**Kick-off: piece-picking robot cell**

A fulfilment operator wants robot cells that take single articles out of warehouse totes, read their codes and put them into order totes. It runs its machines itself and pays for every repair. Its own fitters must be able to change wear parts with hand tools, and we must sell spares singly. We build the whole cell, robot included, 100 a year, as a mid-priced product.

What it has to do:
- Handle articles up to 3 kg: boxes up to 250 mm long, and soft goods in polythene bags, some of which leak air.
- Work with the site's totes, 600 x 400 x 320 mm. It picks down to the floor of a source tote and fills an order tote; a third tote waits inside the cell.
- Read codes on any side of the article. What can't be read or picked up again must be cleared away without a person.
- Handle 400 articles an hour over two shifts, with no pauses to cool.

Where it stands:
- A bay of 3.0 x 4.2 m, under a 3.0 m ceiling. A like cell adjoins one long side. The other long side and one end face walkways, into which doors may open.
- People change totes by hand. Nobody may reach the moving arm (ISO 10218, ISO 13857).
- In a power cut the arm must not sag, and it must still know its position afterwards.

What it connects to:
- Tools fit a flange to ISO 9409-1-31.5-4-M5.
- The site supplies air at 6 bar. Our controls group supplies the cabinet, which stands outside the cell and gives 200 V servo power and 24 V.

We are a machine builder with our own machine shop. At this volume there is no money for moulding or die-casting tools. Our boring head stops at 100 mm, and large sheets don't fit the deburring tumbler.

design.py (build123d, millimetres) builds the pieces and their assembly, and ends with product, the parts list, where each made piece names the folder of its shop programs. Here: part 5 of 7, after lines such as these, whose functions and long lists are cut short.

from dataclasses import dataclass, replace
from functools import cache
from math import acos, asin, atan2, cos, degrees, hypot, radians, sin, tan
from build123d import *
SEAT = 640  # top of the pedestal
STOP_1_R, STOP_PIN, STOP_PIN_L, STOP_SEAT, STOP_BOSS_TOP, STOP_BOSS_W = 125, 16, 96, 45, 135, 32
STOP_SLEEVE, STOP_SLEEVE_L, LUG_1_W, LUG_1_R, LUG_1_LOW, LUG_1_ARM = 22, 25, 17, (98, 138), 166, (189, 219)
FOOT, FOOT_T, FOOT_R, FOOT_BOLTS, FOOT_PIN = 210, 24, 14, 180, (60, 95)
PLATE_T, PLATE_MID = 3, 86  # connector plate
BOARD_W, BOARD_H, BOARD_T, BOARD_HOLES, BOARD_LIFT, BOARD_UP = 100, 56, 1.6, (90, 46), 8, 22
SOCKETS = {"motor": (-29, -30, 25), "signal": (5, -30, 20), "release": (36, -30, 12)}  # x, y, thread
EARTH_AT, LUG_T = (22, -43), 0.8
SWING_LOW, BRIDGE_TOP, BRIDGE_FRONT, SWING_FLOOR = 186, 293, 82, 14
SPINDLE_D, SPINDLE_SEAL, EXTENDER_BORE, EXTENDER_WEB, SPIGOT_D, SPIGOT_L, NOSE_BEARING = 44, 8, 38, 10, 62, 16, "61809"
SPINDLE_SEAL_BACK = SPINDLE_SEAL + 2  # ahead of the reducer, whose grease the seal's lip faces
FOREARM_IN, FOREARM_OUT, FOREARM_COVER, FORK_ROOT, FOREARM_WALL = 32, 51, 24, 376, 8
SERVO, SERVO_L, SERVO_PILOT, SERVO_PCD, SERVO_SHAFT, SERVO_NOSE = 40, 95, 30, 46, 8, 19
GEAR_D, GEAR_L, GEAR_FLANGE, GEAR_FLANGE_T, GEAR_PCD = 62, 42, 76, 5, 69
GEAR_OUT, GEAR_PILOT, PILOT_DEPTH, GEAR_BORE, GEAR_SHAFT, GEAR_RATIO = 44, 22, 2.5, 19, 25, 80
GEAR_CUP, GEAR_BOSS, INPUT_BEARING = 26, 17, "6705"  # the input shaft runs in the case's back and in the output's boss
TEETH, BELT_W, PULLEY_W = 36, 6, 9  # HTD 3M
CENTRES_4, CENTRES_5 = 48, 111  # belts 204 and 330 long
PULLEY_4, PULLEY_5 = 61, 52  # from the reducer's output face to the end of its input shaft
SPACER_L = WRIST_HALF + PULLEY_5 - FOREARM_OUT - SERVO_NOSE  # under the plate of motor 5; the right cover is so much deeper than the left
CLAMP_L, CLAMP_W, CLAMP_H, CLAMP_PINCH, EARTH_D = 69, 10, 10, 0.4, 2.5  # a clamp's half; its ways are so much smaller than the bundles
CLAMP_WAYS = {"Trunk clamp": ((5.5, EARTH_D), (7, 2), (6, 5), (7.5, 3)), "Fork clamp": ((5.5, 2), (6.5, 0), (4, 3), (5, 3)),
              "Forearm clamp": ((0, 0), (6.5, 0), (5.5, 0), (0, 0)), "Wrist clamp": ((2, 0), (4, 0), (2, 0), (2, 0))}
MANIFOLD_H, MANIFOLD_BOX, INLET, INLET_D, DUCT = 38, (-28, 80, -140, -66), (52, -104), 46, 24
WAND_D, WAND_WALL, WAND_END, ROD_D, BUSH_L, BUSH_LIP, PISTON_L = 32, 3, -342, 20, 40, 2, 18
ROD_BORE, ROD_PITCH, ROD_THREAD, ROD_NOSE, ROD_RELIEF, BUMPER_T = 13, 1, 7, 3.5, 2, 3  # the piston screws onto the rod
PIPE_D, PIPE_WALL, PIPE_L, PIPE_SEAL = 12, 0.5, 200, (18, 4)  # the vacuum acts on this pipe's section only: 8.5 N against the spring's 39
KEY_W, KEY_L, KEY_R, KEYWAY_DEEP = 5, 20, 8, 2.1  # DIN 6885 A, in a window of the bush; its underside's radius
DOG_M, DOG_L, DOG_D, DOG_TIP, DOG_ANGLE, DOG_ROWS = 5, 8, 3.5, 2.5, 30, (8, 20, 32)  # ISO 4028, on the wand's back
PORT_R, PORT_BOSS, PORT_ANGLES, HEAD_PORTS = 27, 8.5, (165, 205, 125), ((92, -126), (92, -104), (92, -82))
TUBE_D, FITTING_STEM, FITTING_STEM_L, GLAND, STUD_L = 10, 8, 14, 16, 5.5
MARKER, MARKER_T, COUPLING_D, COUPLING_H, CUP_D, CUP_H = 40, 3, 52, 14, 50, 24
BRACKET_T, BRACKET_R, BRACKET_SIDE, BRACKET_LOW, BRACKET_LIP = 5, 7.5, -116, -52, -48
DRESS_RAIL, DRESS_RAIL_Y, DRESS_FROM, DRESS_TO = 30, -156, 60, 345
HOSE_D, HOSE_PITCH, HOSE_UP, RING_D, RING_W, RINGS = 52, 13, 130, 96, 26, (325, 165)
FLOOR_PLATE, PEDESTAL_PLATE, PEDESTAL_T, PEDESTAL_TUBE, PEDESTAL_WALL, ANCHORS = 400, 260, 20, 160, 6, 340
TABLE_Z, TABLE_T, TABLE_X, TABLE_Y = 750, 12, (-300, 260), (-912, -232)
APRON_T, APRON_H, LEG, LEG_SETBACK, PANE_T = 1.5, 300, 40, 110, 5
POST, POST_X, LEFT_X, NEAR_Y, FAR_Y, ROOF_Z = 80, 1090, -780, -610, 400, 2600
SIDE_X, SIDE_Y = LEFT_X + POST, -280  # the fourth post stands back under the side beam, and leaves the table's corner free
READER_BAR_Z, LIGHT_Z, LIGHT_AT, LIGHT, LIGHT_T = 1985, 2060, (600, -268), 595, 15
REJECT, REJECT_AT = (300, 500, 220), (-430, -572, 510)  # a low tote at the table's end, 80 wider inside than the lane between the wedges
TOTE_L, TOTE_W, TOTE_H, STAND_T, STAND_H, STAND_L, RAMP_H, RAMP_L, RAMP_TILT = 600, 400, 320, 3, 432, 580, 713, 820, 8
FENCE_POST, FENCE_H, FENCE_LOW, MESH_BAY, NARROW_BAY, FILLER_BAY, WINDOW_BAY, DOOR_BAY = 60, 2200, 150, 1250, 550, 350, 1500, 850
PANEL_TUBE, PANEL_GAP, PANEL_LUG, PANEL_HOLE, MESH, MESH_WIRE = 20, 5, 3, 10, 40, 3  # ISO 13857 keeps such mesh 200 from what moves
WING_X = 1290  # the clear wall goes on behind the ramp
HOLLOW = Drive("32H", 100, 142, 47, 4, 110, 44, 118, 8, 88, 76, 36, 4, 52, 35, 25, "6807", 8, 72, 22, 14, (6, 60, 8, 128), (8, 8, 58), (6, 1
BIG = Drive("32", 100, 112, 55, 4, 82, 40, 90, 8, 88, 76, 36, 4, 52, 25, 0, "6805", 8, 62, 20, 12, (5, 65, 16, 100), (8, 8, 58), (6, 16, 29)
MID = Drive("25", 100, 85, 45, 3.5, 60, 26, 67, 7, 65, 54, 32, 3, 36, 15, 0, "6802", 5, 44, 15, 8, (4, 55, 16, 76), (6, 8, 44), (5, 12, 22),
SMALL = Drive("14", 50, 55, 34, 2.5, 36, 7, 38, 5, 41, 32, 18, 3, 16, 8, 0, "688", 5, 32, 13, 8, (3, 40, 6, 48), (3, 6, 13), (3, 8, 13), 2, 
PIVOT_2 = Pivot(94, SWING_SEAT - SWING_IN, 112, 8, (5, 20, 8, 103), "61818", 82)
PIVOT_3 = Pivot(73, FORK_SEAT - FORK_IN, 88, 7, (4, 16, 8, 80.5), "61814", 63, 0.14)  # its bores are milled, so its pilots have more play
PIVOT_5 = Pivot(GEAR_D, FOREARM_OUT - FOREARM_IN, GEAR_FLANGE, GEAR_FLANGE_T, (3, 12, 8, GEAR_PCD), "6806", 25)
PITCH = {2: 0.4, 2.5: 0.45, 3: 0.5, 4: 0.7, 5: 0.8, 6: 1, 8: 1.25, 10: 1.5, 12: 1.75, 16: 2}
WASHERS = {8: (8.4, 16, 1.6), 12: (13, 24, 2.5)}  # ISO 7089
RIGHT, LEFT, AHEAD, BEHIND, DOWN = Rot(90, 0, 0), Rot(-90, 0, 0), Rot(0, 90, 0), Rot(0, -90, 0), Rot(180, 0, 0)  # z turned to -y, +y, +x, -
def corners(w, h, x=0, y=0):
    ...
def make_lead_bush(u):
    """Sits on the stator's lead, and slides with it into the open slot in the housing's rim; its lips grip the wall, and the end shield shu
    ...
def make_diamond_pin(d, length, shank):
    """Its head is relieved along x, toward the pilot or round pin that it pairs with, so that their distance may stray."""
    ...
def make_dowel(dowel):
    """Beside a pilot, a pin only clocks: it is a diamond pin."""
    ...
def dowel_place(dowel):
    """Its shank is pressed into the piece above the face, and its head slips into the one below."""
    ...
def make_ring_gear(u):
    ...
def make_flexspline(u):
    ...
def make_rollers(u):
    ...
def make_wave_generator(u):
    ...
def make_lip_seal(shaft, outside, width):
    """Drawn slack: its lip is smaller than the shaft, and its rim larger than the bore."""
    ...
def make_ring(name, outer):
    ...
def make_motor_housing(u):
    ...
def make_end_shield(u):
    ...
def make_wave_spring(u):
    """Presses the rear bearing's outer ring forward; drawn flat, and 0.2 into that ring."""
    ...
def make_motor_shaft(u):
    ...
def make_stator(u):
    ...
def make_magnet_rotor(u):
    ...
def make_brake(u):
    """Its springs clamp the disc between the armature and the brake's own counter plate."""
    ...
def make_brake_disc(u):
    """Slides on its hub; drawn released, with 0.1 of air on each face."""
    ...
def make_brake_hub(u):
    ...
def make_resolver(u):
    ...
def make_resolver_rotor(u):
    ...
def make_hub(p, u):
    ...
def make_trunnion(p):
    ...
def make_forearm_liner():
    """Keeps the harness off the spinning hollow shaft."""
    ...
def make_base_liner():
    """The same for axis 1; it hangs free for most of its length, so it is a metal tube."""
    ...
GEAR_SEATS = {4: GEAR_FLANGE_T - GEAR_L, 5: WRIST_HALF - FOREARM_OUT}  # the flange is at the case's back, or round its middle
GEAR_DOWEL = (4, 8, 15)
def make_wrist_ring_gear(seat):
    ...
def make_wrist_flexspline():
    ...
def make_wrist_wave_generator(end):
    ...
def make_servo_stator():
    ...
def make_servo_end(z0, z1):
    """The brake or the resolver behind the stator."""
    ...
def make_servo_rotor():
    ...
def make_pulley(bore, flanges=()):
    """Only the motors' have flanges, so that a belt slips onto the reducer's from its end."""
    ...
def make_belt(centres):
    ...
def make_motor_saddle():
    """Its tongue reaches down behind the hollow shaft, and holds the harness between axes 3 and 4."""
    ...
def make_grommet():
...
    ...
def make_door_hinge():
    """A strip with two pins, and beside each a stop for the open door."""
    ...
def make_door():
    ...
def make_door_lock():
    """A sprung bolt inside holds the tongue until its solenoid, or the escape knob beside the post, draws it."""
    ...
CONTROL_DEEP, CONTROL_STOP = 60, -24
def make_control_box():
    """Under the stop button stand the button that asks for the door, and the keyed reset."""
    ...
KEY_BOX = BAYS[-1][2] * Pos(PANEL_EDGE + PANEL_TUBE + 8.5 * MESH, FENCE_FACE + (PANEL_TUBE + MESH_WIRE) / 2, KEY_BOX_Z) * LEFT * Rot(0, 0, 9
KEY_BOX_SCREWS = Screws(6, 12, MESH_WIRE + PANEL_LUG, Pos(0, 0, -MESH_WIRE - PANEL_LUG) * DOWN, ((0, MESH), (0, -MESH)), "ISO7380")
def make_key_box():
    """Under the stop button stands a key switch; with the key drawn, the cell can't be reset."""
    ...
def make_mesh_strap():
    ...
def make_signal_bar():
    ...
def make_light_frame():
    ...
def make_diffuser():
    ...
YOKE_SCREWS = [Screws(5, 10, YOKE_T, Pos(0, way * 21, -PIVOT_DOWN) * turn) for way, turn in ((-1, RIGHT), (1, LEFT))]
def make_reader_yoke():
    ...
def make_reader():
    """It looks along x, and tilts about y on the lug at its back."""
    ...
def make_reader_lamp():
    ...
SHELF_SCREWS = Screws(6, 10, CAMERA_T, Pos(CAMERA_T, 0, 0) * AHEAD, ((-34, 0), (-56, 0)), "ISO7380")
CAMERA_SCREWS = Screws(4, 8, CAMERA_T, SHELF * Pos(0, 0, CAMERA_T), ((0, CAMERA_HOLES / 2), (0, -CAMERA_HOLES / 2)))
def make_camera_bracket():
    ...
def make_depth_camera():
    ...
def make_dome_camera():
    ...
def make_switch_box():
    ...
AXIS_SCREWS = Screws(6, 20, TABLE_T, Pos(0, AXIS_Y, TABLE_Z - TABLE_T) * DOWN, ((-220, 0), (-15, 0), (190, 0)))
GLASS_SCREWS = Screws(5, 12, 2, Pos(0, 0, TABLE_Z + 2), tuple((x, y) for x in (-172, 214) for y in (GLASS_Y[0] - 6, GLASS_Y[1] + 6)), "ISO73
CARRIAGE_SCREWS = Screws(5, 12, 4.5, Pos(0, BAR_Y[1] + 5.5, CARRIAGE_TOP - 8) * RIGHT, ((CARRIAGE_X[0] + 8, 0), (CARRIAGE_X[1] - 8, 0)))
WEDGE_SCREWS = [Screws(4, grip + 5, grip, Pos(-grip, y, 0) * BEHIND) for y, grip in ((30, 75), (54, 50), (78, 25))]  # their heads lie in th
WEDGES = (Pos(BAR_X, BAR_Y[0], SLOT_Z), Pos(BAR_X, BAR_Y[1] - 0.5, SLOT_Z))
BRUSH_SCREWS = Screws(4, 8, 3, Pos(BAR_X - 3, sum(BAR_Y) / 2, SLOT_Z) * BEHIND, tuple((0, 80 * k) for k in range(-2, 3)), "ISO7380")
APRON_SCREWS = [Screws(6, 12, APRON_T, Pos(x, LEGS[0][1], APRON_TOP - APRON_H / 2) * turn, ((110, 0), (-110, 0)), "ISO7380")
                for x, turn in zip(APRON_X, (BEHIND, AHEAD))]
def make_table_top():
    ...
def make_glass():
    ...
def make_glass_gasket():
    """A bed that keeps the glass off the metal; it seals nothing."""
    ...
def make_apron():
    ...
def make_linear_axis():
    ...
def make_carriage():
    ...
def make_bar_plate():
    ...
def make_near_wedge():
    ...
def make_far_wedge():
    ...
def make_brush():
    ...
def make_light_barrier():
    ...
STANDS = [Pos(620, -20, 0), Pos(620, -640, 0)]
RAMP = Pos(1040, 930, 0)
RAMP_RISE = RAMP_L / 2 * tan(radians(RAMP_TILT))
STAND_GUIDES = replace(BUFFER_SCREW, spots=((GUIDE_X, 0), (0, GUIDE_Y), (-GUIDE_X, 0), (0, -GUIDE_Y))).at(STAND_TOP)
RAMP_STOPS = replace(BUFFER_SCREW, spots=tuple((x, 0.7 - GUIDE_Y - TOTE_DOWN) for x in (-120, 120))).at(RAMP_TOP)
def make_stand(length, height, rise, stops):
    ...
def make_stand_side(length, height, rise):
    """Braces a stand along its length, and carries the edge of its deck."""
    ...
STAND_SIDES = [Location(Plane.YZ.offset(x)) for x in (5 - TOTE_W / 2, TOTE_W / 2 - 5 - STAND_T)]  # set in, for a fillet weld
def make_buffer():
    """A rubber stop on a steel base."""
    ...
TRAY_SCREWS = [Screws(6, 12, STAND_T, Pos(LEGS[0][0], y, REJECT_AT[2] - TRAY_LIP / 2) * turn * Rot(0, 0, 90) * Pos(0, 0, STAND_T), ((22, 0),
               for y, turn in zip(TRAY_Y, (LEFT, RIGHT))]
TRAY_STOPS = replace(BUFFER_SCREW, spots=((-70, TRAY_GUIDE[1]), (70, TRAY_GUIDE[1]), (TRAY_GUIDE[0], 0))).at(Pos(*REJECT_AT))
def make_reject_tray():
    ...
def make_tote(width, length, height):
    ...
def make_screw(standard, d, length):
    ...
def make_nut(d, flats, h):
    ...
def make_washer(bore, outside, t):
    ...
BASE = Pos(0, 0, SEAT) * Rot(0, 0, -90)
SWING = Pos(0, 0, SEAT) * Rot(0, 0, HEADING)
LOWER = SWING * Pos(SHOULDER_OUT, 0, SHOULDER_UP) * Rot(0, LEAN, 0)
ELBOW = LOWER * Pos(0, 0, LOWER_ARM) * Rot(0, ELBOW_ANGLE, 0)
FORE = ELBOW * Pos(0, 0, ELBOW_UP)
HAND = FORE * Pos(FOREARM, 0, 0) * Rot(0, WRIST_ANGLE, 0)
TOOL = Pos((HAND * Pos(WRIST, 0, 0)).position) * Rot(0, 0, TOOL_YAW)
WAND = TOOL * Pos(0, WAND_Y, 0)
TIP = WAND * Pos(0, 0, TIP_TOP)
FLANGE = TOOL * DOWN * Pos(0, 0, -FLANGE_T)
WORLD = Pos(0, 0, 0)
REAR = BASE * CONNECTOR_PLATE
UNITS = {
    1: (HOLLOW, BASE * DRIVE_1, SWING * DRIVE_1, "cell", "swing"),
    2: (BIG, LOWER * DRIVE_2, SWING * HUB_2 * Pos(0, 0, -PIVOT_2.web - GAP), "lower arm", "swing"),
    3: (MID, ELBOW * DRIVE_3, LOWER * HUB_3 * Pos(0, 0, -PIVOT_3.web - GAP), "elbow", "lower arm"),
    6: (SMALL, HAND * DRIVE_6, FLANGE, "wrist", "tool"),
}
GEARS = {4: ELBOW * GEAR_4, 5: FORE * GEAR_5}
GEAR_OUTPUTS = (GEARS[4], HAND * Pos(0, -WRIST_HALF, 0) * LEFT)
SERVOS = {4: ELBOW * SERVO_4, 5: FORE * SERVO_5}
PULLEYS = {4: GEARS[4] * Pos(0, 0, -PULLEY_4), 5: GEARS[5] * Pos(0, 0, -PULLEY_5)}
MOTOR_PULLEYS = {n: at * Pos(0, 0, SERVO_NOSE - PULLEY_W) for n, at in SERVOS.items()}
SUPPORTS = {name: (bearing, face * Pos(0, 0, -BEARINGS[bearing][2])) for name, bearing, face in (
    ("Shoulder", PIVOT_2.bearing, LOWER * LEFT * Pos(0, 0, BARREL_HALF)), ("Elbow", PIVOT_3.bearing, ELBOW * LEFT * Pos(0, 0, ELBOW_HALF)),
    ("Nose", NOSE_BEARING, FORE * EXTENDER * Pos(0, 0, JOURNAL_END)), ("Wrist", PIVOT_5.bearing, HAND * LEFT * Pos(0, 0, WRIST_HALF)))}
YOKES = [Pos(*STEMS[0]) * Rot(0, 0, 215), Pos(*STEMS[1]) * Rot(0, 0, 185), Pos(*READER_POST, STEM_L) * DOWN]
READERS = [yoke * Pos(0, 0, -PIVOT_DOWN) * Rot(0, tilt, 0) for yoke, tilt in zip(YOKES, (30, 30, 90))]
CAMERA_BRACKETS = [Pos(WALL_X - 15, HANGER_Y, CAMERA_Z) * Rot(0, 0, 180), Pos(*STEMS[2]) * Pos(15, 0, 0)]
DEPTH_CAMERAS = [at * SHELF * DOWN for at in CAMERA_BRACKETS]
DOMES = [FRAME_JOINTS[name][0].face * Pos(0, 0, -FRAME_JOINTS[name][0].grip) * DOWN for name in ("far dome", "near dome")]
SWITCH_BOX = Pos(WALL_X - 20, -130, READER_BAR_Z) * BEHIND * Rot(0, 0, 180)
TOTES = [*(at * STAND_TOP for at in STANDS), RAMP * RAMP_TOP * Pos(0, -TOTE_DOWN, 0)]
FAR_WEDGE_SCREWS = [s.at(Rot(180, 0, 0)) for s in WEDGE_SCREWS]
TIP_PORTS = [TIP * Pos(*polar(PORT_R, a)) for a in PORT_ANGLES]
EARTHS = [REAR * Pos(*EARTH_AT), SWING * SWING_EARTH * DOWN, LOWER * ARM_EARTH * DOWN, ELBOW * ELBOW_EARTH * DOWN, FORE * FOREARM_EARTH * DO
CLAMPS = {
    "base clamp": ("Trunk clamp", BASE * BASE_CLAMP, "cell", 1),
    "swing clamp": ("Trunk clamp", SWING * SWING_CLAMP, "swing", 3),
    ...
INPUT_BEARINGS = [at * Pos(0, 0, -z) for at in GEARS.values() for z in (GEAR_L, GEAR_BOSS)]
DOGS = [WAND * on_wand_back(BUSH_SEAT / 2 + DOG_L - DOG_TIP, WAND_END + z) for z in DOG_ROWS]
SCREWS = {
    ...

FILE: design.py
    **{f"floor {k}": (GUSSET_SCREWS[1].at(at), "cell") for k, at in enumerate(FLOOR_BRACKETS, 1)},
    **{f"stand {k}": (STAND_GUIDES.at(at), "cell") for k, at in enumerate(STANDS, 1)},
    "ramp": (RAMP_STOPS.at(RAMP), "cell"),
    "tray": (TRAY_STOPS, "cell"),
    **{f"stop box {k}": (STOP_BOX_SCREWS.at(at), "cell") for k, at in enumerate(STOP_BOXES, 1)},
    **{f"{what} {k}": (UNIT_SCREWS.at(at), "cell") for what, places in (("scanner", SCANNERS), ("lock", LOCKS), ("control", CONTROLS))
       for k, at in enumerate(places, 1)},
    "key box": (KEY_BOX_SCREWS.at(KEY_BOX), "cell"),
    "signal bar": (SIGNAL_SCREWS.at(SIGNAL_BAR), "cell"),
    **{f"hinge {k}": (HINGE_SCREWS.at(at), "cell") for k, at in enumerate(bays("Door"), 1)},
    **{f"bay {k} {j}": (panel_screws(x).at(at), "cell") for k, (kind, width, at) in enumerate(BAYS, 1) if kind != "Door"
       for j, x in enumerate((PANEL_HOLE, width - PANEL_HOLE), 1)},
    **{f"{what} {k}": (s.at(at), "cell") for k, at in enumerate(CAMERA_BRACKETS, 1) for what, s in (("shelf", SHELF_SCREWS), ("camera", CAMERA_SCREWS))},
    **{f"yoke {k}": (STEM_SCREW.at(at), "cell") for k, at in enumerate(YOKES, 1)},
    **{f"reader {k} {j}": (s.at(at), "cell") for k, at in enumerate(YOKES, 1) for j, s in enumerate(YOKE_SCREWS, 1)},
    **{f"apron {k}": (s, "cell") for k, s in enumerate(APRON_SCREWS, 1)},
    **{f"tray {k}": (s, "cell") for k, s in enumerate(TRAY_SCREWS, 1)},
    **{f"pane {k} {j}": (s.at(at), "cell") for k, (width, at) in enumerate(ALL_PANES, 1) for j, s in enumerate(pane_screws(width), 1)},
    "table": (TABLE_SCREWS, "cell"),
    "glass": (GLASS_SCREWS, "cell"),
    "linear axis": (AXIS_SCREWS, "cell"),
    "carriage": (CARRIAGE_SCREWS, "crossbar"),
    "crossbar": (BAR_SCREWS, "crossbar"),
    **{f"near wedge {k}": (s.at(WEDGES[0]), "crossbar") for k, s in enumerate(WEDGE_SCREWS, 1)},
    **{f"far wedge {k}": (s.at(WEDGES[1]), "crossbar") for k, s in enumerate(FAR_WEDGE_SCREWS, 1)},
    "brush": (BRUSH_SCREWS, "crossbar"),
    "light barrier": (EYE_SCREWS, "crossbar"),
}


def screws(label):
    return [place * make_screw(s.standard, s.d, s.length) for s, _ in SCREWS.values() if s.label == label for place in s.places()]


def screw_name(label):
    standard, size = label.split()
    return {"ISO4762": "Cap screw ", "ISO7380": "Button screw ", "ISO4026": "Set screw ", "ISO10642": "Countersunk screw "}[standard] + size


def copies(piece, places):
    return [at * piece for at in places]


def middle(seal_groove):
    return seal_groove[1] + seal_groove[2] / 2


def nut_places(names, turn=0):
    return [place * Pos(0, 0, -SCREWS[name][0].grip) * Rot(0, 0, turn) for name in names for place in SCREWS[name][0].places()]


SAFETY_JOINTS = ["stop box 1", "stop box 2"]
PANE_JOINTS, FENCE_JOINTS = ([name for name in SCREWS if name.startswith(kind)] for kind in ("pane ", "bay "))
LEG_JOINTS = ["apron 1", "apron 2", "tray 1", "tray 2"]
PANEL_JOINTS = [*LEG_JOINTS, *SAFETY_JOINTS, *PANE_JOINTS[:-1], FENCE_JOINTS[-1]]  # the last pane ends on the fence, and the fence on the near post
FLOOR_JOINTS = [f"floor {k}" for k in range(1, len(FEET) + 1)]
TOTE_JOINTS = ["stand 1", "stand 2", "ramp", "tray"]
GUSSET_JOINTS = [f"gusset {k} {j}" for k in range(1, len(GUSSETS) + 1) for j in (1, 2)]
RAIL_JOINTS = [f"gusset {k} {j}" for k, _ in enumerate(RAIL_GUSSETS, len(GUSSETS) + 1) for j in (1, 2)]
BAR_JOINTS = ["near wedge 1", "near wedge 2", "near wedge 3", "brush", "far wedge 3", "far wedge 2", "far wedge 1"]  # from end to end


def on(u, piece, z=0, output=False):
    """A piece of the drive unit of that size, in its place."""
    return next(out if output else case for size, case, out, _, _ in UNITS.values() if size is u) * Pos(0, 0, z) * piece


def shaft_bearings(u, outer):
    return [on(u, make_ring(u.bearing, outer), z) for z in (u.wall, u.back + 3 - u.bearing_w)]


def clamp_halves(name):
    return copies(make_clamp(name), [at * half for piece, at, _, _ in CLAMPS.values() if piece == name for half in (WORLD, Pos(0, 0, 2 * CLAMP_H) * DOWN)])


def support_ring(name, outer):
    bearing, at = SUPPORTS[name]
    return at * make_ring(bearing, outer)


if __name__ == "__main__":
    assembly = Compound(children=[
        WORLD * make_floor_plate(),  # Floor plate-1
        BASE * Pos(0, 0, PEDESTAL_T - SEAT) * make_pedestal_tube(),  # Pedestal tube-1
        BASE * make_top_plate(),  # Top plate-1
        BASE * FOOT_PINS.places()[0] * DOWN * Pos(0, 0, -12) * make_pin(6, 20),  # Base pin-1
        BASE * FOOT_PINS.places()[1] * DOWN * Pos(0, 0, -12) * Rot(0, 0, -degrees(atan2(*FOOT_PIN[::-1]))) * make_diamond_pin(6, 20, 12),  # Diamond pin-1
        BASE * EJECTOR * make_ejector(),  # Ejector-1
        BASE * make_base(),  # Base-1
        *copies(make_washer(*WASHERS[12]), SCREWS["foot"][0].washer_places()),  # Washer M12
        BASE * BASE_STOP.face * Pos(0, 0, -STOP_SEAT) * make_stop_pin(),  # Stop pin-1
        BASE * BASE_STOP.face * Pos(0, 0, STOP_PIN_L - STOP_SEAT - STOP_SLEEVE_L) * make_washer(STOP_PIN - 0.4, STOP_SLEEVE, STOP_SLEEVE_L),  # Stop sleeve-1
        *clamp_halves("Trunk clamp"),  # Trunk clamp
        *clamp_halves("Fork clamp"),  # Fork clamp
        *clamp_halves("Forearm clamp"),  # Forearm clamp
        *clamp_halves("Wrist clamp"),  # Wrist clamp
        REAR * make_connector_plate(),  # Connector plate-1
        REAR * Pos(*SOCKETS["motor"][:2], PLATE_T) * make_panel_socket(SOCKETS["motor"][2], 22, 20),  # Motor socket-1
        REAR * Pos(*SOCKETS["signal"][:2], PLATE_T) * make_panel_socket(SOCKETS["signal"][2], 18, 16),  # Signal socket-1
        REAR * Pos(*SOCKETS["release"][:2], PLATE_T) * make_panel_socket(SOCKETS["release"][2], 7, 18),  # Brake release button-1
        REAR * Pos(*SOCKETS["motor"][:2]) * DOWN * make_nut(SOCKETS["motor"][2], 30, 4),  # Motor socket nut-1
        REAR * Pos(*SOCKETS["signal"][:2]) * DOWN * make_nut(SOCKETS["signal"][2], 24, 4),  # Signal socket nut-1
        REAR * Pos(*SOCKETS["release"][:2]) * DOWN * make_nut(SOCKETS["release"][2], 15, 3),  # Button nut-1
        *copies(make_earth_lug(4), EARTHS),  # Earth lug
        *copies(make_washer(4.3, 8, 0.5), [at * Pos(0, 0, -LUG_T) * DOWN for at in EARTHS]),  # Lock washer
        REAR * Pos(*EARTH_AT, -LUG_T - 0.5) * DOWN * make_nut(4, 7, 3.2),  # Earth nut-1
        *copies(make_standoff(), [REAR * Pos(*spot, PLATE_T) * DOWN for spot in corners(*BOARD_HOLES, 0, BOARD_UP)]),  # Standoff
        REAR * BOARD * make_board(),  # Measurement board-1
        on(HOLLOW, make_ring_gear(HOLLOW)),  # Ring gear 32H-1
        on(HOLLOW, make_rollers(HOLLOW)),  # Crossed rollers 32H-1
        on(HOLLOW, make_wave_generator(HOLLOW)),  # Wave generator 32H-1
        on(HOLLOW, make_motor_housing(HOLLOW)),  # Motor housing 32H-1
        on(HOLLOW, make_end_shield(HOLLOW)),  # End shield 32H-1
        on(HOLLOW, make_wave_spring(HOLLOW)),  # Wave spring 32H-1
        on(HOLLOW, make_motor_shaft(HOLLOW)),  # Motor shaft 32H-1
        on(HOLLOW, make_stator(HOLLOW)),  # Stator 32H-1
        on(HOLLOW, make_magnet_rotor(HOLLOW)),  # Magnet rotor 32H-1
        on(HOLLOW, make_brake(HOLLOW)),  # Brake 32H-1
        on(HOLLOW, make_brake_disc(HOLLOW)),  # Brake disc 32H-1
        on(HOLLOW, make_brake_hub(HOLLOW)),  # Brake hub 32H-1
        on(HOLLOW, make_resolver(HOLLOW)),  # Resolver 32H-1
        on(HOLLOW, make_resolver_rotor(HOLLOW)),  # Resolver rotor 32H-1
        on(HOLLOW, make_lead_bush(HOLLOW)),  # Lead bush 32H-1
        on(HOLLOW, make_flexspline(HOLLOW), output=True),  # Flexspline 32H-1
        on(HOLLOW, dowel_place(HOLLOW.dowel) * make_dowel(HOLLOW.dowel), output=True),  # Output pin 32H-1
        on(HOLLOW, make_lip_seal(HOLLOW.output, HOLLOW.output + 5, 3), -4),  # Output seal 32H-1
        on(HOLLOW, make_lip_seal(HOLLOW.shaft, HOLLOW.shaft + 7, 4), HOLLOW.face - 1),  # Shaft seal 32H-1
        on(HOLLOW, make_lip_seal(HOLLOW.track, HOLLOW.track + 7, 4), HOLLOW.floor, output=True),  # Bore seal 32H-1
        *shaft_bearings(HOLLOW, True),  # Shaft bearing 32H outer
        *shaft_bearings(HOLLOW, False),  # Shaft bearing 32H inner
        on(BIG, make_ring_gear(BIG)),  # Ring gear 32-1
        on(BIG, make_rollers(BIG)),  # Crossed rollers 32-1
        on(BIG, make_wave_generator(BIG)),  # Wave generator 32-1
        on(BIG, make_motor_housing(BIG)),  # Motor housing 32-1
        on(BIG, make_end_shield(BIG)),  # End shield 32-1
        on(BIG, make_wave_spring(BIG)),  # Wave spring 32-1
        on(BIG, make_motor_shaft(BIG)),  # Motor shaft 32-1
        on(BIG, make_stator(BIG)),  # Stator 32-1
        on(BIG, make_magnet_rotor(BIG)),  # Magnet rotor 32-1
        on(BIG, make_brake(BIG)),  # Brake 32-1
        on(BIG, make_brake_disc(BIG)),  # Brake disc 32-1
        on(BIG, make_brake_hub(BIG)),  # Brake hub 32-1
        on(BIG, make_resolver(BIG)),  # Resolver 32-1
        on(BIG, make_resolver_rotor(BIG)),  # Resolver rotor 32-1
        on(BIG, make_lead_bush(BIG)),  # Lead bush 32-1
        on(BIG, make_flexspline(BIG), output=True),  # Flexspline 32-1
        on(BIG, dowel_place(BIG.dowel) * make_dowel(BIG.dowel), output=True),  # Output pin 32-1
        on(BIG, make_lip_seal(BIG.output, BIG.output + 5, 3), -4),  # Output seal 32-1
        on(BIG, make_lip_seal(BIG.shaft, BIG.shaft + 7, 4), BIG.face - 1),  # Shaft seal 32-1
        *shaft_bearings(BIG, True),  # Shaft bearing 32 outer
        *shaft_bearings(BIG, False),  # Shaft bearing 32 inner
        on(MID, make_ring_gear(MID)),  # Ring gear 25-1
        on(MID, make_rollers(MID)),  # Crossed rollers 25-1
        on(MID, make_wave_generator(MID)),  # Wave generator 25-1
        on(MID, make_motor_housing(MID)),  # Motor housing 25-1
        on(MID, make_end_shield(MID)),  # End shield 25-1
        on(MID, make_wave_spring(MID)),  # Wave spring 25-1
        on(MID, make_motor_shaft(MID)),  # Motor shaft 25-1
        on(MID, make_stator(MID)),  # Stator 25-1
        on(MID, make_magnet_rotor(MID)),  # Magnet rotor 25-1
        on(MID, make_brake(MID)),  # Brake 25-1
        on(MID, make_brake_disc(MID)),  # Brake disc 25-1
        on(MID, make_brake_hub(MID)),  # Brake hub 25-1
        on(MID, make_resolver(MID)),  # Resolver 25-1
        on(MID, make_resolver_rotor(MID)),  # Resolver rotor 25-1
        on(MID, make_lead_bush(MID)),  # Lead bush 25-1
        on(MID, make_flexspline(MID), output=True),  # Flexspline 25-1
        on(MID, dowel_place(MID.dowel) * make_dowel(MID.dowel), output=True),  # Output pin 25-1
        on(MID, make_lip_seal(MID.output, MID.output + 5, 3), -4),  # Output seal 25-1
        on(MID, make_lip_seal(MID.shaft, MID.shaft + 7, 4), MID.face - 1),  # Shaft seal 25-1
        *shaft_bearings(MID, True),  # Shaft bearing 25 outer
        *shaft_bearings(MID, False),  # Shaft bearing 25 inner
        on(SMALL, make_ring_gear(SMALL)),  # Ring gear 14-1
        on(SMALL, make_rollers(SMALL)),  # Crossed rollers 14-1
        on(SMALL, make_wave_generator(SMALL)),  # Wave generator 14-1
        on(SMALL, make_motor_housing(SMALL)),  # Motor housing 14-1
        on(SMALL, make_end_shield(SMALL)),  # End shield 14-1
        on(SMALL, make_wave_spring(SMALL)),  # Wave spring 14-1
        on(SMALL, make_motor_shaft(SMALL)),  # Motor shaft 14-1
        on(SMALL, make_stator(SMALL)),  # Stator 14-1
        on(SMALL, make_magnet_rotor(SMALL)),  # Magnet rotor 14-1
        on(SMALL, make_brake(SMALL)),  # Brake 14-1
        on(SMALL, make_brake_disc(SMALL)),  # Brake disc 14-1
        on(SMALL, make_brake_hub(SMALL)),  # Brake hub 14-1
        on(SMALL, make_resolver(SMALL)),  # Resolver 14-1
        on(SMALL, make_resolver_rotor(SMALL)),  # Resolver rotor 14-1
        on(SMALL, make_lead_bush(SMALL)),  # Lead bush 14-1
        on(SMALL, make_flexspline(SMALL), output=True),  # Flexspline 14-1
        on(SMALL, dowel_place(SMALL.dowel) * make_dowel(SMALL.dowel), output=True),  # Output pin 14-1
        on(SMALL, make_lip_seal(SMALL.output, SMALL.output + 5, 3), -4),  # Output seal 14-1
        on(SMALL, make_lip_seal(SMALL.shaft, SMALL.shaft + 7, 4), SMALL.face - 1),  # Shaft seal 14-1
        *shaft_bearings(SMALL, True),  # Shaft bearing 14 outer
        *shaft_bearings(SMALL, False),  # Shaft bearing 14 inner
        SWING * make_swing(),  # Swing-1
        *copies(make_washer(*WASHERS[8]), SCREWS["swing"][0].washer_places()),  # Washer M8
        SWING * Pos(0, 0, SWING_LOW + SWING_FLOOR) * make_base_liner(),  # Base liner-1
        SWING * LID * make_bridge_lid(),  # Bridge lid-1
        *copies(make_end_stop(), nut_places(["stop 2", "stop 3"])),  # End stop
        SWING * HUB_2 * make_hub(PIVOT_2, BIG),  # Shoulder hub-1
        SWING * TRUNNION_2 * make_trunnion(PIVOT_2),  # Shoulder trunnion-1
        SWING * make_right_swing_cover(),  # Right swing cover-1
        SWING * make_left_swing_cover(),  # Left swing cover-1
        support_ring("Shoulder", True),  # Shoulder bearing outer-1
        support_ring("Shoulder", False),  # Shoulder bearing inner-1
        support_ring("Elbow", True),  # Elbow bearing outer-1
        support_ring("Elbow", False),  # Elbow bearing inner-1
        support_ring("Nose", True),  # Nose bearing outer-1
        support_ring("Nose", False),  # Nose bearing inner-1
        support_ring("Wrist", True),  # Wrist bearing outer-1
        support_ring("Wrist", False),  # Wrist bearing inner-1
        LOWER * make_lower_arm(),  # Lower arm-1
        LOWER * HUB_3 * make_hub(PIVOT_3, MID),  # Elbow hub-1
        LOWER * TRUNNION_3 * make_trunnion(PIVOT_3),  # Elbow trunnion-1
        *copies(make_fork_cover(), (LOWER, LOWER * Rot(0, 0, 180))),  # Fork cover
        *copies(make_plug_block(), (LOWER * PLUGS_2, FORE * PLUGS_4)),  # Plug block
        LOWER * make_conduit_clip(),  # Conduit clip-1
        LOWER * make_conduit(),  # Conduit-1
        ELBOW * make_elbow_housing(),  # Elbow housing-1
        ELBOW * make_elbow_cover(),  # Elbow cover-1
        ELBOW * NOSE * make_nose(),  # Nose-1
        GEARS[4] * Pos(0, 0, SPINDLE_SEAL_BACK) * DOWN * make_lip_seal(SPINDLE_D, GEAR_D, SPINDLE_SEAL),  # Nose seal-1

        GEARS[4] * make_wrist_ring_gear(GEAR_SEATS[4]),  # Ring gear 17-1
        GEARS[5] * make_wrist_ring_gear(GEAR_SEATS[5]),  # Wrist ring gear 17-1
        *copies(make_ring(INPUT_BEARING, True), INPUT_BEARINGS),  # Input bearing outer
        *copies(make_ring(INPUT_BEARING, False), INPUT_BEARINGS),  # Input bearing inner
        *copies(make_wrist_flexspline(), GEAR_OUTPUTS),  # Flexspline 17
        *copies(make_dowel(GEAR_DOWEL), [at * dowel_place(GEAR_DOWEL) for at in GEAR_OUTPUTS]),  # Output pin 17
        GEARS[4] * make_wrist_wave_generator(PULLEY_4),  # Long wave generator 17-1
        GEARS[5] * make_wrist_wave_generator(PULLEY_5),  # Short wave generator 17-1
        *copies(make_servo_stator(), SERVOS.values()),  # Servo stator
        *copies(make_servo_rotor(), SERVOS.values()),  # Servo rotor
        *copies(make_servo_end(-58, -80), SERVOS.values()),  # Servo brake
        *copies(make_servo_end(-80, -SERVO_L), SERVOS.values()),  # Servo resolver
        *copies(make_pulley(GEAR_SHAFT), PULLEYS.values()),  # Reducer pulley
        *copies(make_pulley(SERVO_SHAFT, (0, PULLEY_W - 1)), MOTOR_PULLEYS.values()),  # Motor pulley
        MOTOR_PULLEYS[4] * make_belt(CENTRES_4),  # Short belt-1
        MOTOR_PULLEYS[5] * make_belt(CENTRES_5),  # Long belt-1
        SERVOS[4] * make_motor_saddle(),  # Motor saddle-1
        SERVOS[4] * Pos(CENTRES_4, 0, 0) * make_grommet(),  # Harness grommet-1
        *copies(make_shim(), nut_places(["saddle"])),  # Saddle shim
        SERVOS[5] * make_motor_plate(),  # Motor plate-1
        *copies(make_washer(4.3, 10, SPACER_L), nut_places(["motor plate"])),  # Motor spacer
        FORE * EXTENDER * make_extender(),  # Extender-1
        FORE * EXTENDER * Pos(0, 0, EXTENDER_WEB + 2) * make_forearm_liner(),  # Forearm liner-1
        FORE * make_forearm(),  # Forearm-1
        FORE * Pos(FORK_ROOT, 0, 0) * AHEAD * make_access_plug(),  # Access plug-1
        FORE * TRUNNION_5 * make_trunnion(PIVOT_5),  # Wrist trunnion-1
        FORE * DOWN * make_forearm_cover(),  # Forearm cover-1
        FORE * make_belt_cover(),  # Belt cover-1
        HAND * make_wrist_body(),  # Wrist body-1
        HAND * WRIST_EARTH * make_earth_lug(3, 7),  # Wrist earth lug-1
        HAND * WRIST_EARTH * Pos(0, 0, -LUG_T) * DOWN * make_washer(3.2, 6, 0.4),  # Wrist lock washer-1
        HAND * make_wrist_cap(),  # Wrist cap-1
        FLANGE * make_tool_flange(),  # Tool flange-1
        TOOL * DOWN * dowel_place(FLANGE_DOWEL) * make_dowel(FLANGE_DOWEL),  # Flange pin-1
        FORE * make_forearm_bracket(),  # Forearm bracket-1
        FORE * make_valve_block(),  # Valve block-1
        *copies(make_pressure_sensor(), [FORE * at for at in SENSORS]),  # Pressure sensor
        *copies(make_nut(6, 10, 5.2), [FORE * at * Pos(0, 0, -BRACKET_T) * DOWN for at in SENSORS]),  # Sensor nut
        FORE * make_dress_rail(),  # Dress rail-1
        FORE * Pos(DRESS_FROM, DRESS_RAIL_Y, BRACKET_TOP + DRESS_RAIL / 2) * AHEAD * make_rail_cap(),  # Rail cap-1
        *copies(make_hose_ring(), [FORE * Pos(x, 0, 0) for x in RINGS]),  # Hose ring
        FORE * make_forearm_hose(),  # Forearm hose-1
        TOOL * make_head_hose(),  # Head hose-1
        TOOL * DOWN * make_tool_column(),  # Tool column-1
        TOOL * Pos(0, 0, -COLUMN_END) * dowel_place(COLUMN_DOWEL) * make_dowel(COLUMN_DOWEL),  # Head pin-1
        TOOL * make_head_plate(),  # Head plate-1
        TOOL * make_manifold(),  # Manifold-1
        *copies(make_coil_guide(), [TOOL * at for at in GUIDES]),  # Coil guide
        *copies(make_gland(), [TOOL * Pos(*spot, HEAD_LOW) * DOWN for spot in HEAD_PORTS]),  # Tube gland
        TOOL * Pos(*INLET, HEAD_TOP + MANIFOLD_H + 4) * make_hose_clip(),  # Hose clip-1
        TOOL * Pos(*SWITCH_AT, HEAD_LOW) * DOWN * make_stud_box(24, 30, 34, 2),  # Vacuum switch-1
        TOOL * Pos(*LAMP_AT, HEAD_LOW) * DOWN * make_stud_box(30, 30, 14, 8),  # Signal lamp-1
        WAND * Pos(0, 0, HEAD_LOW) * make_wand_socket(),  # Wand socket-1
        WAND * Pos(0, 0, HEAD_LOW + middle(SOCKET_GROOVE)) * make_o_ring(23, 2),  # Socket O-ring-1
        WAND * Pos(0, 0, WAND_END) * make_wand_tube(),  # Wand tube-1
        WAND * Pos(0, 0, WAND_END) * make_wand_bush(),  # Wand bush-1
        WAND * Pos(0, 0, ROD_TOP) * make_wand_spring(),  # Wand spring-1
        WAND * Pos(0, 0, PISTON_LOW) * make_wand_piston(),  # Wand piston-1
        WAND * Pos(0, 0, PISTON_LOW + SEAL_SEAT) * make_lip_seal(PIPE_D, *PIPE_SEAL),  # Piston seal-1
        WAND * Pos(0, 0, HEAD_LOW + SOCKET_END - PIPE_L) * make_suction_pipe(),  # Suction pipe-1
        WAND * Pos(0, 0, PISTON_LOW - BUMPER_T) * make_washer(ROD_D - 0.2, ROD_D + 5, BUMPER_T),  # Wand bumper-1
        WAND * Pos(0, 0, WAND_END) * make_wand_key(),  # Wand key-1
        *copies(make_dog_screw(), DOGS),  # Dog screw
        WAND * Pos(0, 0, ROD_LOW) * make_wand_rod(),  # Wand rod-1
        TIP * make_tip_block(),  # Tip block-1
        TIP * Pos(0, 0, middle(TIP_GROOVE)) * make_o_ring(35.5, 2.5),  # Tip O-ring-1
        *copies(make_pin(MAGNET_D, MAGNET_T), [TIP * Pos(*spot, TIP_END) for spot in MAGNETS]),  # Magnet
        *copies(make_push_fitting(), TIP_PORTS),  # Tip fitting
        TIP * MARKER_SEAT * make_marker_plate(),  # Marker plate-1
        WAND * Pos(0, 0, TIP_LOW) * make_cup_coupling(),  # Cup coupling-1
        WAND * Pos(0, 0, TIP_LOW - COUPLING_H) * make_cup(),  # Suction cup-1
        WAND * Pos(0, 0, TIP_LOW - COUPLING_H - CUP_H) * make_bagged_garment(),  # Bagged garment-1
        MEMBERS["Far post"].at * make_member("Far post"),  # Far post-1
        MEMBERS["Near post"].at * make_member("Near post"),  # Near post-1
        *copies(make_member("Left post"), [shift * MEMBERS["Left post"].at for shift in [WORLD, Pos(POST, SIDE_Y - FAR_Y, 0)]]),  # Left post
        MEMBERS["Far beam"].at * make_member("Far beam"),  # Far beam-1
        MEMBERS["Near beam"].at * make_member("Near beam"),  # Near beam-1
        MEMBERS["Side beam"].at * make_member("Side beam"),  # Side beam-1
        *copies(make_member("Wing post"), [Pos(WING_X, y) for y in WINGS_Y]),  # Wing post
        MEMBERS["Wing beam"].at * make_member("Wing beam"),  # Wing beam-1
        MEMBERS["Roof bar"].at * make_member("Roof bar"),  # Roof bar-1
        MEMBERS["Roof tie"].at * make_member("Roof tie"),  # Roof tie-1
        MEMBERS["Light rail"].at * make_member("Light rail"),  # Light rail-1
        MEMBERS["Reader bar"].at * make_member("Reader bar"),  # Reader bar-1
        MEMBERS["Middle post"].at * make_member("Middle post"),  # Middle post-1
        MEMBERS["Camera hanger"].at * make_member("Camera hanger"),  # Camera hanger-1
        MEMBERS["Camera hanger"].at * make_end_cap(P30),  # End cap-1
        *copies(make_end_cap(P80), open_ends("Far beam", "Near beam")),  # Beam cap
        *copies(make_end_cap(P40), open_ends("Wing beam")),  # Wing beam cap
        *copies(make_member("Light carrier"), [shift * MEMBERS["Light carrier"].at for shift in [WORLD, Pos(0, LIGHT - 30, 0)]]),  # Light carrier
        MEMBERS["Brace"].at * make_member("Brace"),  # Brace-1
        MEMBERS["Outrigger"].at * make_member("Outrigger"),  # Outrigger-1
        *copies(make_member("Stem"), [Pos(*stem) for stem in STEMS]),  # Stem
        MEMBERS["Reader post"].at * make_member("Reader post"),  # Reader post-1
        *copies(make_member("Table leg"), [Pos(*leg) for leg in LEGS]),  # Table leg
        MEMBERS["Crossbar"].at * make_member("Crossbar"),  # Crossbar-1
        *copies(make_cross_dowel(), DOWELS),  # Cross dowel
        *copies(make_gusset(), GUSSETS + FLOOR_BRACKETS + RAIL_GUSSETS),  # Gusset
        *copies(make_gusset_cap(), GUSSETS + RAIL_GUSSETS),  # Gusset cap
        *copies(make_slot_nut(P40, 8), nut_places(GUSSET_JOINTS + FLOOR_JOINTS + RAIL_JOINTS, 90)),  # Slot nut M8
        Pos(*LIGHT_AT, LIGHT_Z) * make_light_frame(),  # Light panel-1
        Pos(*LIGHT_AT, LIGHT_Z) * make_diffuser(),  # Diffuser-1
        *copies(make_reader_yoke(), YOKES),  # Reader yoke
        *copies(make_reader(), READERS),  # Code reader
        *copies(make_reader_lamp(), READERS),  # Reader lamp
        *copies(make_camera_bracket(), CAMERA_BRACKETS),  # Camera bracket
        *copies(make_slot_nut(P30, 6), nut_places(["shelf 1", "shelf 2"], 90)),  # Small slot nut M6
        *copies(make_depth_camera(), DEPTH_CAMERAS),  # Depth camera
        *copies(make_dome_camera(), DOMES),  # Dome camera
        SWITCH_BOX * make_switch_box(),  # Network switch-1
        WORLD * make_table_top(),  # Table top-1
        WORLD * make_glass_gasket(),  # Glass gasket-1
        WORLD * make_glass(),  # Glass-1
        *copies(make_washer(5.3, 20, 2), [Pos(*spot, TABLE_Z) for spot in GLASS_SCREWS.spots]),  # Glass washer
        WORLD * make_apron(),  # Apron-1
        *copies(make_pane(PANE_W), PANES),  # Guard pane
        *copies(make_pane(RETURN_W), RETURNS),  # Return pane
        *copies(make_washer(6.4, 18, 1.6), [at * Pos(0, 0, PANE_T) for at in nut_places(PANE_JOINTS)]),  # Pane washer
        *copies(make_fence_post(), [at for _, _, at in BAYS]),  # Fence post
        *copies(make_fence_panel(MESH_BAY), bays("Mesh panel")),  # Mesh panel
        *copies(make_fence_panel(NARROW_BAY), bays("Narrow mesh panel")),  # Narrow mesh panel
        *copies(make_fence_panel(FILLER_BAY), bays("Filler panel")),  # Filler panel
        *copies(make_fence_panel(WINDOW_BAY, False), bays("Window frame")),  # Window frame
        *copies(make_window_pane(), bays("Window frame")),  # Window pane
        *copies(make_door_hinge(), bays("Door")),  # Door hinge
        *copies(make_door(), bays("Door")),  # Door
        *copies(make_door_lock(), LOCKS),  # Door lock
        *copies(make_control_box(), CONTROLS),  # Control box
        *copies(make_stop_button(CONTROL_DEEP), [at * Pos(CONTROL_STOP, 0, 0) for at in CONTROLS]),  # Control stop button
        KEY_BOX * make_key_box(),  # Key box-1
        KEY_BOX * Pos(CONTROL_STOP, 0, 0) * make_stop_button(CONTROL_DEEP),  # Key box button-1
        KEY_BOX * make_mesh_strap(),  # Mesh strap-1
        SIGNAL_BAR * make_signal_bar(),  # Signal bar-1
        DUCT_AT * make_cable_duct(),  # Cable duct-1
        *copies(make_stop_box(), STOP_BOXES),  # Stop box
        *copies(make_stop_button(), STOP_BOXES),  # Stop button
        *copies(make_box_gland(), [at * BOX_ENTRY.face for at in STOP_BOXES]),  # Cable gland
        *copies(make_scanner(), SCANNERS),  # Safety scanner
        *copies(make_slot_nut(P40, 6), nut_places(PANEL_JOINTS, 90)),  # Slot nut M6
        WORLD * make_linear_axis(),  # Linear axis-1
        WORLD * make_carriage(),  # Carriage-1
        WORLD * make_bar_plate(),  # Bar plate-1
        WEDGES[0] * make_near_wedge(),  # Near wedge-1
        WEDGES[1] * make_far_wedge(),  # Far wedge-1
        WORLD * make_brush(),  # Brush strip-1
        WORLD * make_light_barrier(),  # Light barrier-1
        *copies(make_slot_nut(P20X40, 4), nut_places(BAR_JOINTS)),  # Slot nut M4
        *copies(make_stand(STAND_L, STAND_H, 0, STAND_GUIDES), STANDS),  # Tote stand
        RAMP * make_stand(RAMP_L, RAMP_H, RAMP_RISE, RAMP_STOPS),  # Tote ramp-1
        *copies(make_stand_side(STAND_L, STAND_H, 0), [stand * at for stand in STANDS for at in STAND_SIDES]),  # Stand side
        *copies(make_stand_side(RAMP_L, RAMP_H, RAMP_RISE), [RAMP * at for at in STAND_SIDES]),  # Ramp side
        *copies(make_buffer(), nut_places(TOTE_JOINTS)),  # Buffer
        *copies(make_nut(5, 8, 4.7), [at * Pos(0, 0, -STAND_T) * DOWN for at in nut_places(TOTE_JOINTS)]),  # Buffer nut
        *copies(make_tote(TOTE_W, TOTE_L, TOTE_H), TOTES),  # Tote
        WORLD * make_reject_tray(),  # Reject tray-1
        Pos(*REJECT_AT) * make_tote(*REJECT),  # Reject tote-1
        *screws("ISO4026 M6x5"),  # Set screw M6x5
        *screws("ISO4762 M2x10"),  # Cap screw M2x10
        *screws("ISO4762 M2x20"),  # Cap screw M2x20
        *screws("ISO4762 M2.5x12"),  # Cap screw M2.5x12
        *screws("ISO4762 M2.5x25"),  # Cap screw M2.5x25
        *screws("ISO4762 M3x8"),  # Cap screw M3x8
        *screws("ISO4762 M3x10"),  # Cap screw M3x10
        *screws("ISO4762 M3x12"),  # Cap screw M3x12
        *screws("ISO4762 M3x14"),  # Cap screw M3x14
        *screws("ISO4762 M3x16"),  # Cap screw M3x16
        *screws("ISO4762 M3x20"),  # Cap screw M3x20
        *screws("ISO4762 M3x30"),  # Cap screw M3x30
        *screws("ISO4762 M3x40"),  # Cap screw M3x40
        *screws("ISO4762 M3x60"),  # Cap screw M3x60
        *screws("ISO4762 M4x8"),  # Cap screw M4x8
        *screws("ISO4762 M4x10"),  # Cap screw M4x10
        *screws("ISO4762 M4x12"),  # Cap screw M4x12
        *screws("ISO4762 M4x14"),  # Cap screw M4x14
        *screws("ISO4762 M4x16"),  # Cap screw M4x16
        *screws("ISO4762 M4x18"),  # Cap screw M4x18
        *screws("ISO4762 M4x22"),  # Cap screw M4x22
        *screws("ISO4762 M4x30"),  # Cap screw M4x30
        *screws("ISO4762 M4x55"),  # Cap screw M4x55
        *screws("ISO4762 M4x80"),  # Cap screw M4x80
        *screws("ISO4762 M5x10"),  # Cap screw M5x10
        *screws("ISO4762 M5x12"),  # Cap screw M5x12
        *screws("ISO4762 M5x14"),  # Cap screw M5x14
        *screws("ISO4762 M5x16"),  # Cap screw M5x16
        *screws("ISO4762 M5x20"),  # Cap screw M5x20
        *screws("ISO4762 M5x65"),  # Cap screw M5x65
        *screws("ISO4762 M6x12"),  # Cap screw M6x12
        *screws("ISO4762 M6x20"),  # Cap screw M6x20
        *screws("ISO4762 M6x30"),  # Cap screw M6x30
        *screws("ISO4762 M6x60"),  # Cap screw M6x60
        *screws("ISO4762 M8x16"),  # Cap screw M8x16
        *screws("ISO4762 M8x20"),  # Cap screw M8x20
        *screws("ISO4762 M8x25"),  # Cap screw M8x25
        *screws("ISO4762 M8x30"),  # Cap screw M8x30
        *screws("ISO4762 M8x35"),  # Cap screw M8x35
        *screws("ISO4762 M8x40"),  # Cap screw M8x40
        *screws("ISO4762 M8x45"),  # Cap screw M8x45
        *screws("ISO4762 M8x85"),  # Cap screw M8x85
        *screws("ISO4762 M8x90"),  # Cap screw M8x90
        *screws("ISO4762 M8x95"),  # Cap screw M8x95
        *screws("ISO4762 M8x100"),  # Cap screw M8x100
        *screws("ISO4762 M12x40"),  # Cap screw M12x40
        *screws("ISO7380 M3x8"),  # Button screw M3x8
        *screws("ISO7380 M4x8"),  # Button screw M4x8
        *screws("ISO7380 M4x10"),  # Button screw M4x10
        *screws("ISO7380 M5x12"),  # Button screw M5x12
        *screws("ISO7380 M6x10"),  # Button screw M6x10
        *screws("ISO7380 M6x12"),  # Button screw M6x12
        *screws("ISO7380 M6x16"),  # Button screw M6x16
        *screws("ISO10642 M5x16"),  # Countersunk screw M5x16
    ])

    # ================================================================ product
    def point(at, *p):
        return [round(v, 3) for v in (at * Pos(*p)).position]

    def way(at, *p):
        return [round(v, 6) for v in (at * Pos(*p)).position - at.position]

    def made(material, finish, *names):
        return {name: {"folder": name.lower().replace(" ", "_"), "material": material, "finish": finish} for name in names}

    def bought(what, finish, grams, *holes, **more):
        return {"bought": what, "finish": finish, "grams": grams, **({"threads": [t for h in holes for t in h.threads()]} if holes else {}), **more}

    def stud(d, z0, z1, pitch=None, male=True):
        return {"threads": [{"male": male, "d": d, "pitch": pitch or PITCH[d], "from": [0, 0, z0], "to": [0, 0, z1]}]}

    WHITE, BLACK, STEEL, BARE = "#ecebe6 paint", "#1b1b1d paint", "steel", "aluminium"
    AL = "aluminium 6061-T6"
    stop_button = "latching emergency stop button in its box, two opening contacts, 24 V 2 A"
    control = "control box with latching emergency stop button (two opening contacts), door request button and keyed reset, 24 V 2 A"
    key_box = "switch box with latching emergency stop button (two opening contacts) and key switch, 24 V 2 A"
    door, window = "hinged mesh door for an 850 bay of machine fence, with its hinge strip", "machine fence panel for a 1500 bay, with 5 mm polycarbonate"
    pieces = {
        **made("aluminium A356", WHITE, "Base", "Swing", "Lower arm", "Elbow housing", "Forearm"),
        **made("PA12", WHITE, "Right swing cover", "Left swing cover", "Fork cover", "Elbow cover", "Forearm cover", "Belt cover", "Wrist cap"),
        **made(AL, WHITE, "Nose", "Extender", "Wrist body", "Bridge lid"),
        **made(AL, BARE, "Connector plate", "Motor saddle", "Motor plate", "Table top", "Bar plate", "Marker plate", "Base liner"),
        **made("steel C45", STEEL, "Shoulder hub", "Shoulder trunnion", "Elbow hub", "Elbow trunnion", "Wrist trunnion", "Tool flange"),
        **made("PA12", "white plastic", "Forearm liner", *CLAMP_WAYS),
        **made("structural steel S355", "blackened steel", "Stop pin"),
        **made("stainless steel 304", "stainless steel", "Suction pipe"),
        **made(AL, "black anodised", "Tool column", "Wand socket", "Wand tube", "Wand rod", "Wand piston"),
        **made("aluminium 7075-T6", "black anodised", "Head plate"),
        **made("acetal (POM)", "black plastic", "Wand bush"),
        **made("stainless steel 430", "stainless steel", "Cup coupling"),
        **made("spring steel", STEEL, "Wand spring"),
        **made("PA12", BLACK, "Manifold", "Tip block"),
        **made("PA12", "#1b1b1d plastic", "Coil guide", "Hose ring", "Conduit clip", "Rail cap", "Near wedge", "Far wedge"),
        **made("aluminium 5052-H32", BLACK, "Forearm bracket"),
        **made("aluminium 5052-H32", BARE, "Reader yoke", "Camera bracket"),
        **made("aluminium 6063-T6", BARE, "Dress rail", *MEMBERS),
        **made("mild steel S235", "dark grey paint", "Floor plate", "Pedestal tube", "Top plate"),
        **made("steel DC01", BLACK, "Apron"),
        **made("PC", "clear", "Guard pane", "Return pane"),
        **made("galvanised steel DX51D", "zinc steel", "Reject tray"),
        **made("mild steel S235", "light grey paint", "Tote stand", "Tote ramp", "Stand side", "Ramp side"),
        **made("rubber EPDM", "black rubber", "Glass gasket"),
        **made("FR4", "green plastic", "Measurement board"),
        **{screw_name(s.label): {"bought": s.label} for s, _ in SCREWS.values()},
        "Base pin": {"bought": "ISO2338 6x20"},
        "Diamond pin": bought("hardened and ground diamond dowel pin 6 x 20, shank p6", STEEL, 4),
        "Stop sleeve": bought(f"polyurethane buffer sleeve {STOP_PIN} x {STOP_SLEEVE} x {STOP_SLEEVE_L}, 90 Shore A", "black rubber", 6, material="TPU"),
        "Harness grommet": bought("slit grommet 20 for three cables", "black rubber", 3, material="rubber NBR"),
        "Motor spacer": bought(f"spacer 4.3 x 10 x {SPACER_L}", BARE, 2),
        "Wand key": bought(f"parallel key DIN 6885 A {KEY_W} x {KEY_W} x {KEY_L}", STEEL, 3.7),
        "Dog screw": bought(f"dog point set screw ISO 4028 M{DOG_M} x {DOG_L}", "blackened steel", 0.7, **stud(DOG_M, 0, DOG_TIP - DOG_L)),
        "Wand bumper": bought("polyurethane bumper 20 x 25 x 3", "black rubber", 0.7, material="TPU"),
        **{name: bought(f"hardened and ground diamond dowel pin {d} x {length}, shank p6", STEEL, round(0.005 * d**2 * length, 1))
           for name, (d, length, _) in (("Flange pin", FLANGE_DOWEL), ("Head pin", COLUMN_DOWEL), ("Output pin 17", GEAR_DOWEL),
                                        *((f"Output pin {u.size}", u.dowel) for u, *_ in UNITS.values()))},
        **{f"Washer M{d}": {"bought": f"ISO7089 M{d}"} for d in WASHERS},
        "Sensor nut": {"bought": "ISO4032 M6"},
        "Standoff": {"bought": f"STANDOFF M3x{BOARD_LIFT + PLATE_T}"},
        "Magnet": {"bought": "MAGNET 8x3"},
        "Socket O-ring": {"bought": "ORING 23x2"},
        "Piston seal": bought("pneumatic rod seal 12x18x4 NBR", "black rubber", 0.6, material="rubber NBR"),
        "Tip O-ring": {"bought": "ORING 35.5x2.5"},
        "Motor socket": bought("keyed motor socket, 28 pins, 400 V 10 A", "nickel", 95, **stud(25, 0, -20, 1.5)),
        "Signal socket": bought("keyed signal socket, 12 pins, 24 V 3 A", "nickel", 55, **stud(20, 0, -16, 1.5)),
        "Brake release button": bought("push button 24 V 5 A", "black plastic", 14, **stud(12, 0, -18, 1)),
        **{f"{name} nut": bought(f"lock nut M{d}x{pitch}", "nickel", g, **stud(d, 0, h, pitch, False)) for name, d, pitch, h,
           g in (("Motor socket", 25, 1.5, 4, 10), ("Signal socket", 20, 1.5, 4, 6), ("Button", 12, 1, 3, 2))},
        "Earth lug": bought("ring terminal M4 for the earth wire", "copper", 1),
        "Lock washer": bought("serrated lock washer DIN 6798 4.3", "zinc steel", 0.14),
        "Wrist earth lug": bought("ring terminal M3 for the earth wire", "copper", 0.7),
        "Wrist lock washer": bought("serrated lock washer DIN 6798 3.2", "zinc steel", 0.06),
        "Buffer nut": {"bought": "ISO4032 M5"},
        "Earth nut": {"bought": "ISO4032 M4"},
        "Access plug": bought("blanking plug 40", "white rubber", 7, material="silicone"),
        "Cross dowel": bought("cross dowel 14 x 39, M8", "zinc steel", 41, DOWEL_THREAD),
        "Pane washer": bought("large washer ISO 7093 6.4 x 18 x 1.6", "zinc steel", 2.8),
        "Buffer": bought("rubber buffer 20 x 16 on a steel base", "black rubber", 14),
        "End stop": bought("stop buffer 20 x 12, polyurethane on a steel core, M8", "black plastic", 17, STOP_THREAD),
        "Plug block": bought("harness plug block, 16 keyed sockets, 400 V 10 A", "black plastic", 55),
        "Nose seal": bought("shaft seal 44x62x8 NBR", "black rubber", 16, material="rubber NBR"),
        "Saddle shim": bought("laminated shim 2.5, peels by 0.05", "stainless steel", 0.5),
        "Short belt": bought("timing belt HTD 204-3M-6", "black rubber", 4, material="rubber CR"),

        "Long belt": bought("timing belt HTD 330-3M-6", "black rubber", 6, material="rubber CR"),
        "Reducer pulley": bought("timing pulley HTD 36-3M-6 without flanges, bore 25 with flat", BARE, 14),
        "Motor pulley": bought("timing pulley HTD 36-3M-6, bore 8 with flat", BARE, 22),
        "Conduit": bought("corrugated conduit NW 22", "#a9aaa4 plastic", 90, material="TPU"),
        "Forearm hose": bought("corrugated suction hose DN 44, 520 long", "#161616 plastic", 130, material="TPU"),
        "Head hose": bought("corrugated suction hose DN 44, 340 long", "#161616 plastic", 85, material="TPU"),
        "Valve block": bought("valve block with I/O, three 2/2 valves, shut at rest, 24 V 1 W each", "#2a2c2c plastic", 240, VALVE_SCREWS.tapped()),
        "Pressure sensor": bought("pressure sensor -1 to 10 bar, 24 V 0.5 W, M12 plug", "#e8731c plastic", 38, **stud(6, 0, -SENSOR_STUD)),
        "Vacuum switch": bought("vacuum switch 24 V 0.5 W", "black plastic", 35, **stud(6, 0, -STUD_L)),
        "Signal lamp": bought("LED signal lamp 24 V 1 W", "#c8201a plastic", 18, **stud(6, 0, -STUD_L)),
        "Tube gland": bought("cable gland M16x1.5 for 5 to 10 mm", "#9a9a96 plastic", 6, **stud(GLAND, 0, -8, 1.5)),
        "Hose clip": bought("ear clip 52 x 7", "stainless steel", 8),
        "Ejector": bought("multi-stage vacuum ejector with filter, silencer and 24 V 2 W air valve; 6 bar, 29 l/s, 75 kPa", "#2a2c2c plastic", 1500),
        "Stop box": bought(stop_button, "#e8b41a plastic", 70, BOX_ENTRY),
        "Cable gland": bought("cable gland M12x1.5 for 3 to 6.5 mm", "#9a9a96 plastic", 4, **stud(BOX_ENTRY.d, 0, -6, BOX_ENTRY.pitch)),
        "Stop button": bought(stop_button, "#c8201a plastic", 10),
        "Safety scanner": bought("safety laser scanner, 270 degrees, 3 m, two safe outputs, 24 V 5 W", "#e8b41a plastic", 800),
        "Fence post": bought("machine fence post 60 x 60 x 2200, with foot and M6 rivet nuts", "#e8c21a paint", 8400, *POST_THREADS),
        "Mesh panel": bought("machine fence panel for a 1250 bay, welded mesh 40 x 40 x 3", BLACK, 13100),
        "Narrow mesh panel": bought("machine fence panel for a 550 bay, welded mesh 40 x 40 x 3", BLACK, 7300),
        "Filler panel": bought("machine fence panel for a 350 bay, welded mesh 40 x 40 x 3", BLACK, 5600),
        "Window frame": bought(window, BLACK, 7400),
        "Window pane": bought(window, "clear", 17400, material="PC"),
        "Door": bought(door, BLACK, 10800),
        "Door hinge": bought(door, BLACK, 1500),
        "Door lock": bought("guard locking switch, spring to lock, with escape release and two safe outputs, 24 V 6 W", "#c8201a plastic", 500),
        "Control box": bought(control, "#c9cac6 plastic", 380),
        "Control stop button": bought(control, "#c8201a plastic", 10),
        "Key box": bought(key_box, "#c9cac6 plastic", 360, KEY_BOX_SCREWS.tapped()),
        "Key box button": bought(key_box, "#c8201a plastic", 10),
        "Mesh strap": bought("mesh clamping plate 104 x 50 x 3 for machine fence", BLACK, 120),
        "Signal bar": bought("LED signal bar 220, 24 V 4 W", "#ff5a3c plastic", 260),
        "Cable duct": bought("self-adhesive trunking 40 x 50", "#b9bab8 plastic", 900, material="PVC"),
        "Tip fitting": bought("push-in fitting for 10 mm tube, with a plain 8 mm stem", "nickel", 9),
        "Suction cup": bought("bellows suction cup 50 mm, M16x1.5", "#3a1416 rubber", 24, material="silicone", **stud(16, 0, 6.5, 1.5)),
        "Bagged garment": bought("garment in a polythene bag", "#c9482f plastic", 450, prop=True, material="fabric"),
        "Gusset": bought("cast angle bracket 80 x 80 x 40", BARE, 130),
        "Gusset cap": bought("cover cap for angle bracket 80 x 80 x 40", "#55565a plastic", 14, material="PA6"),
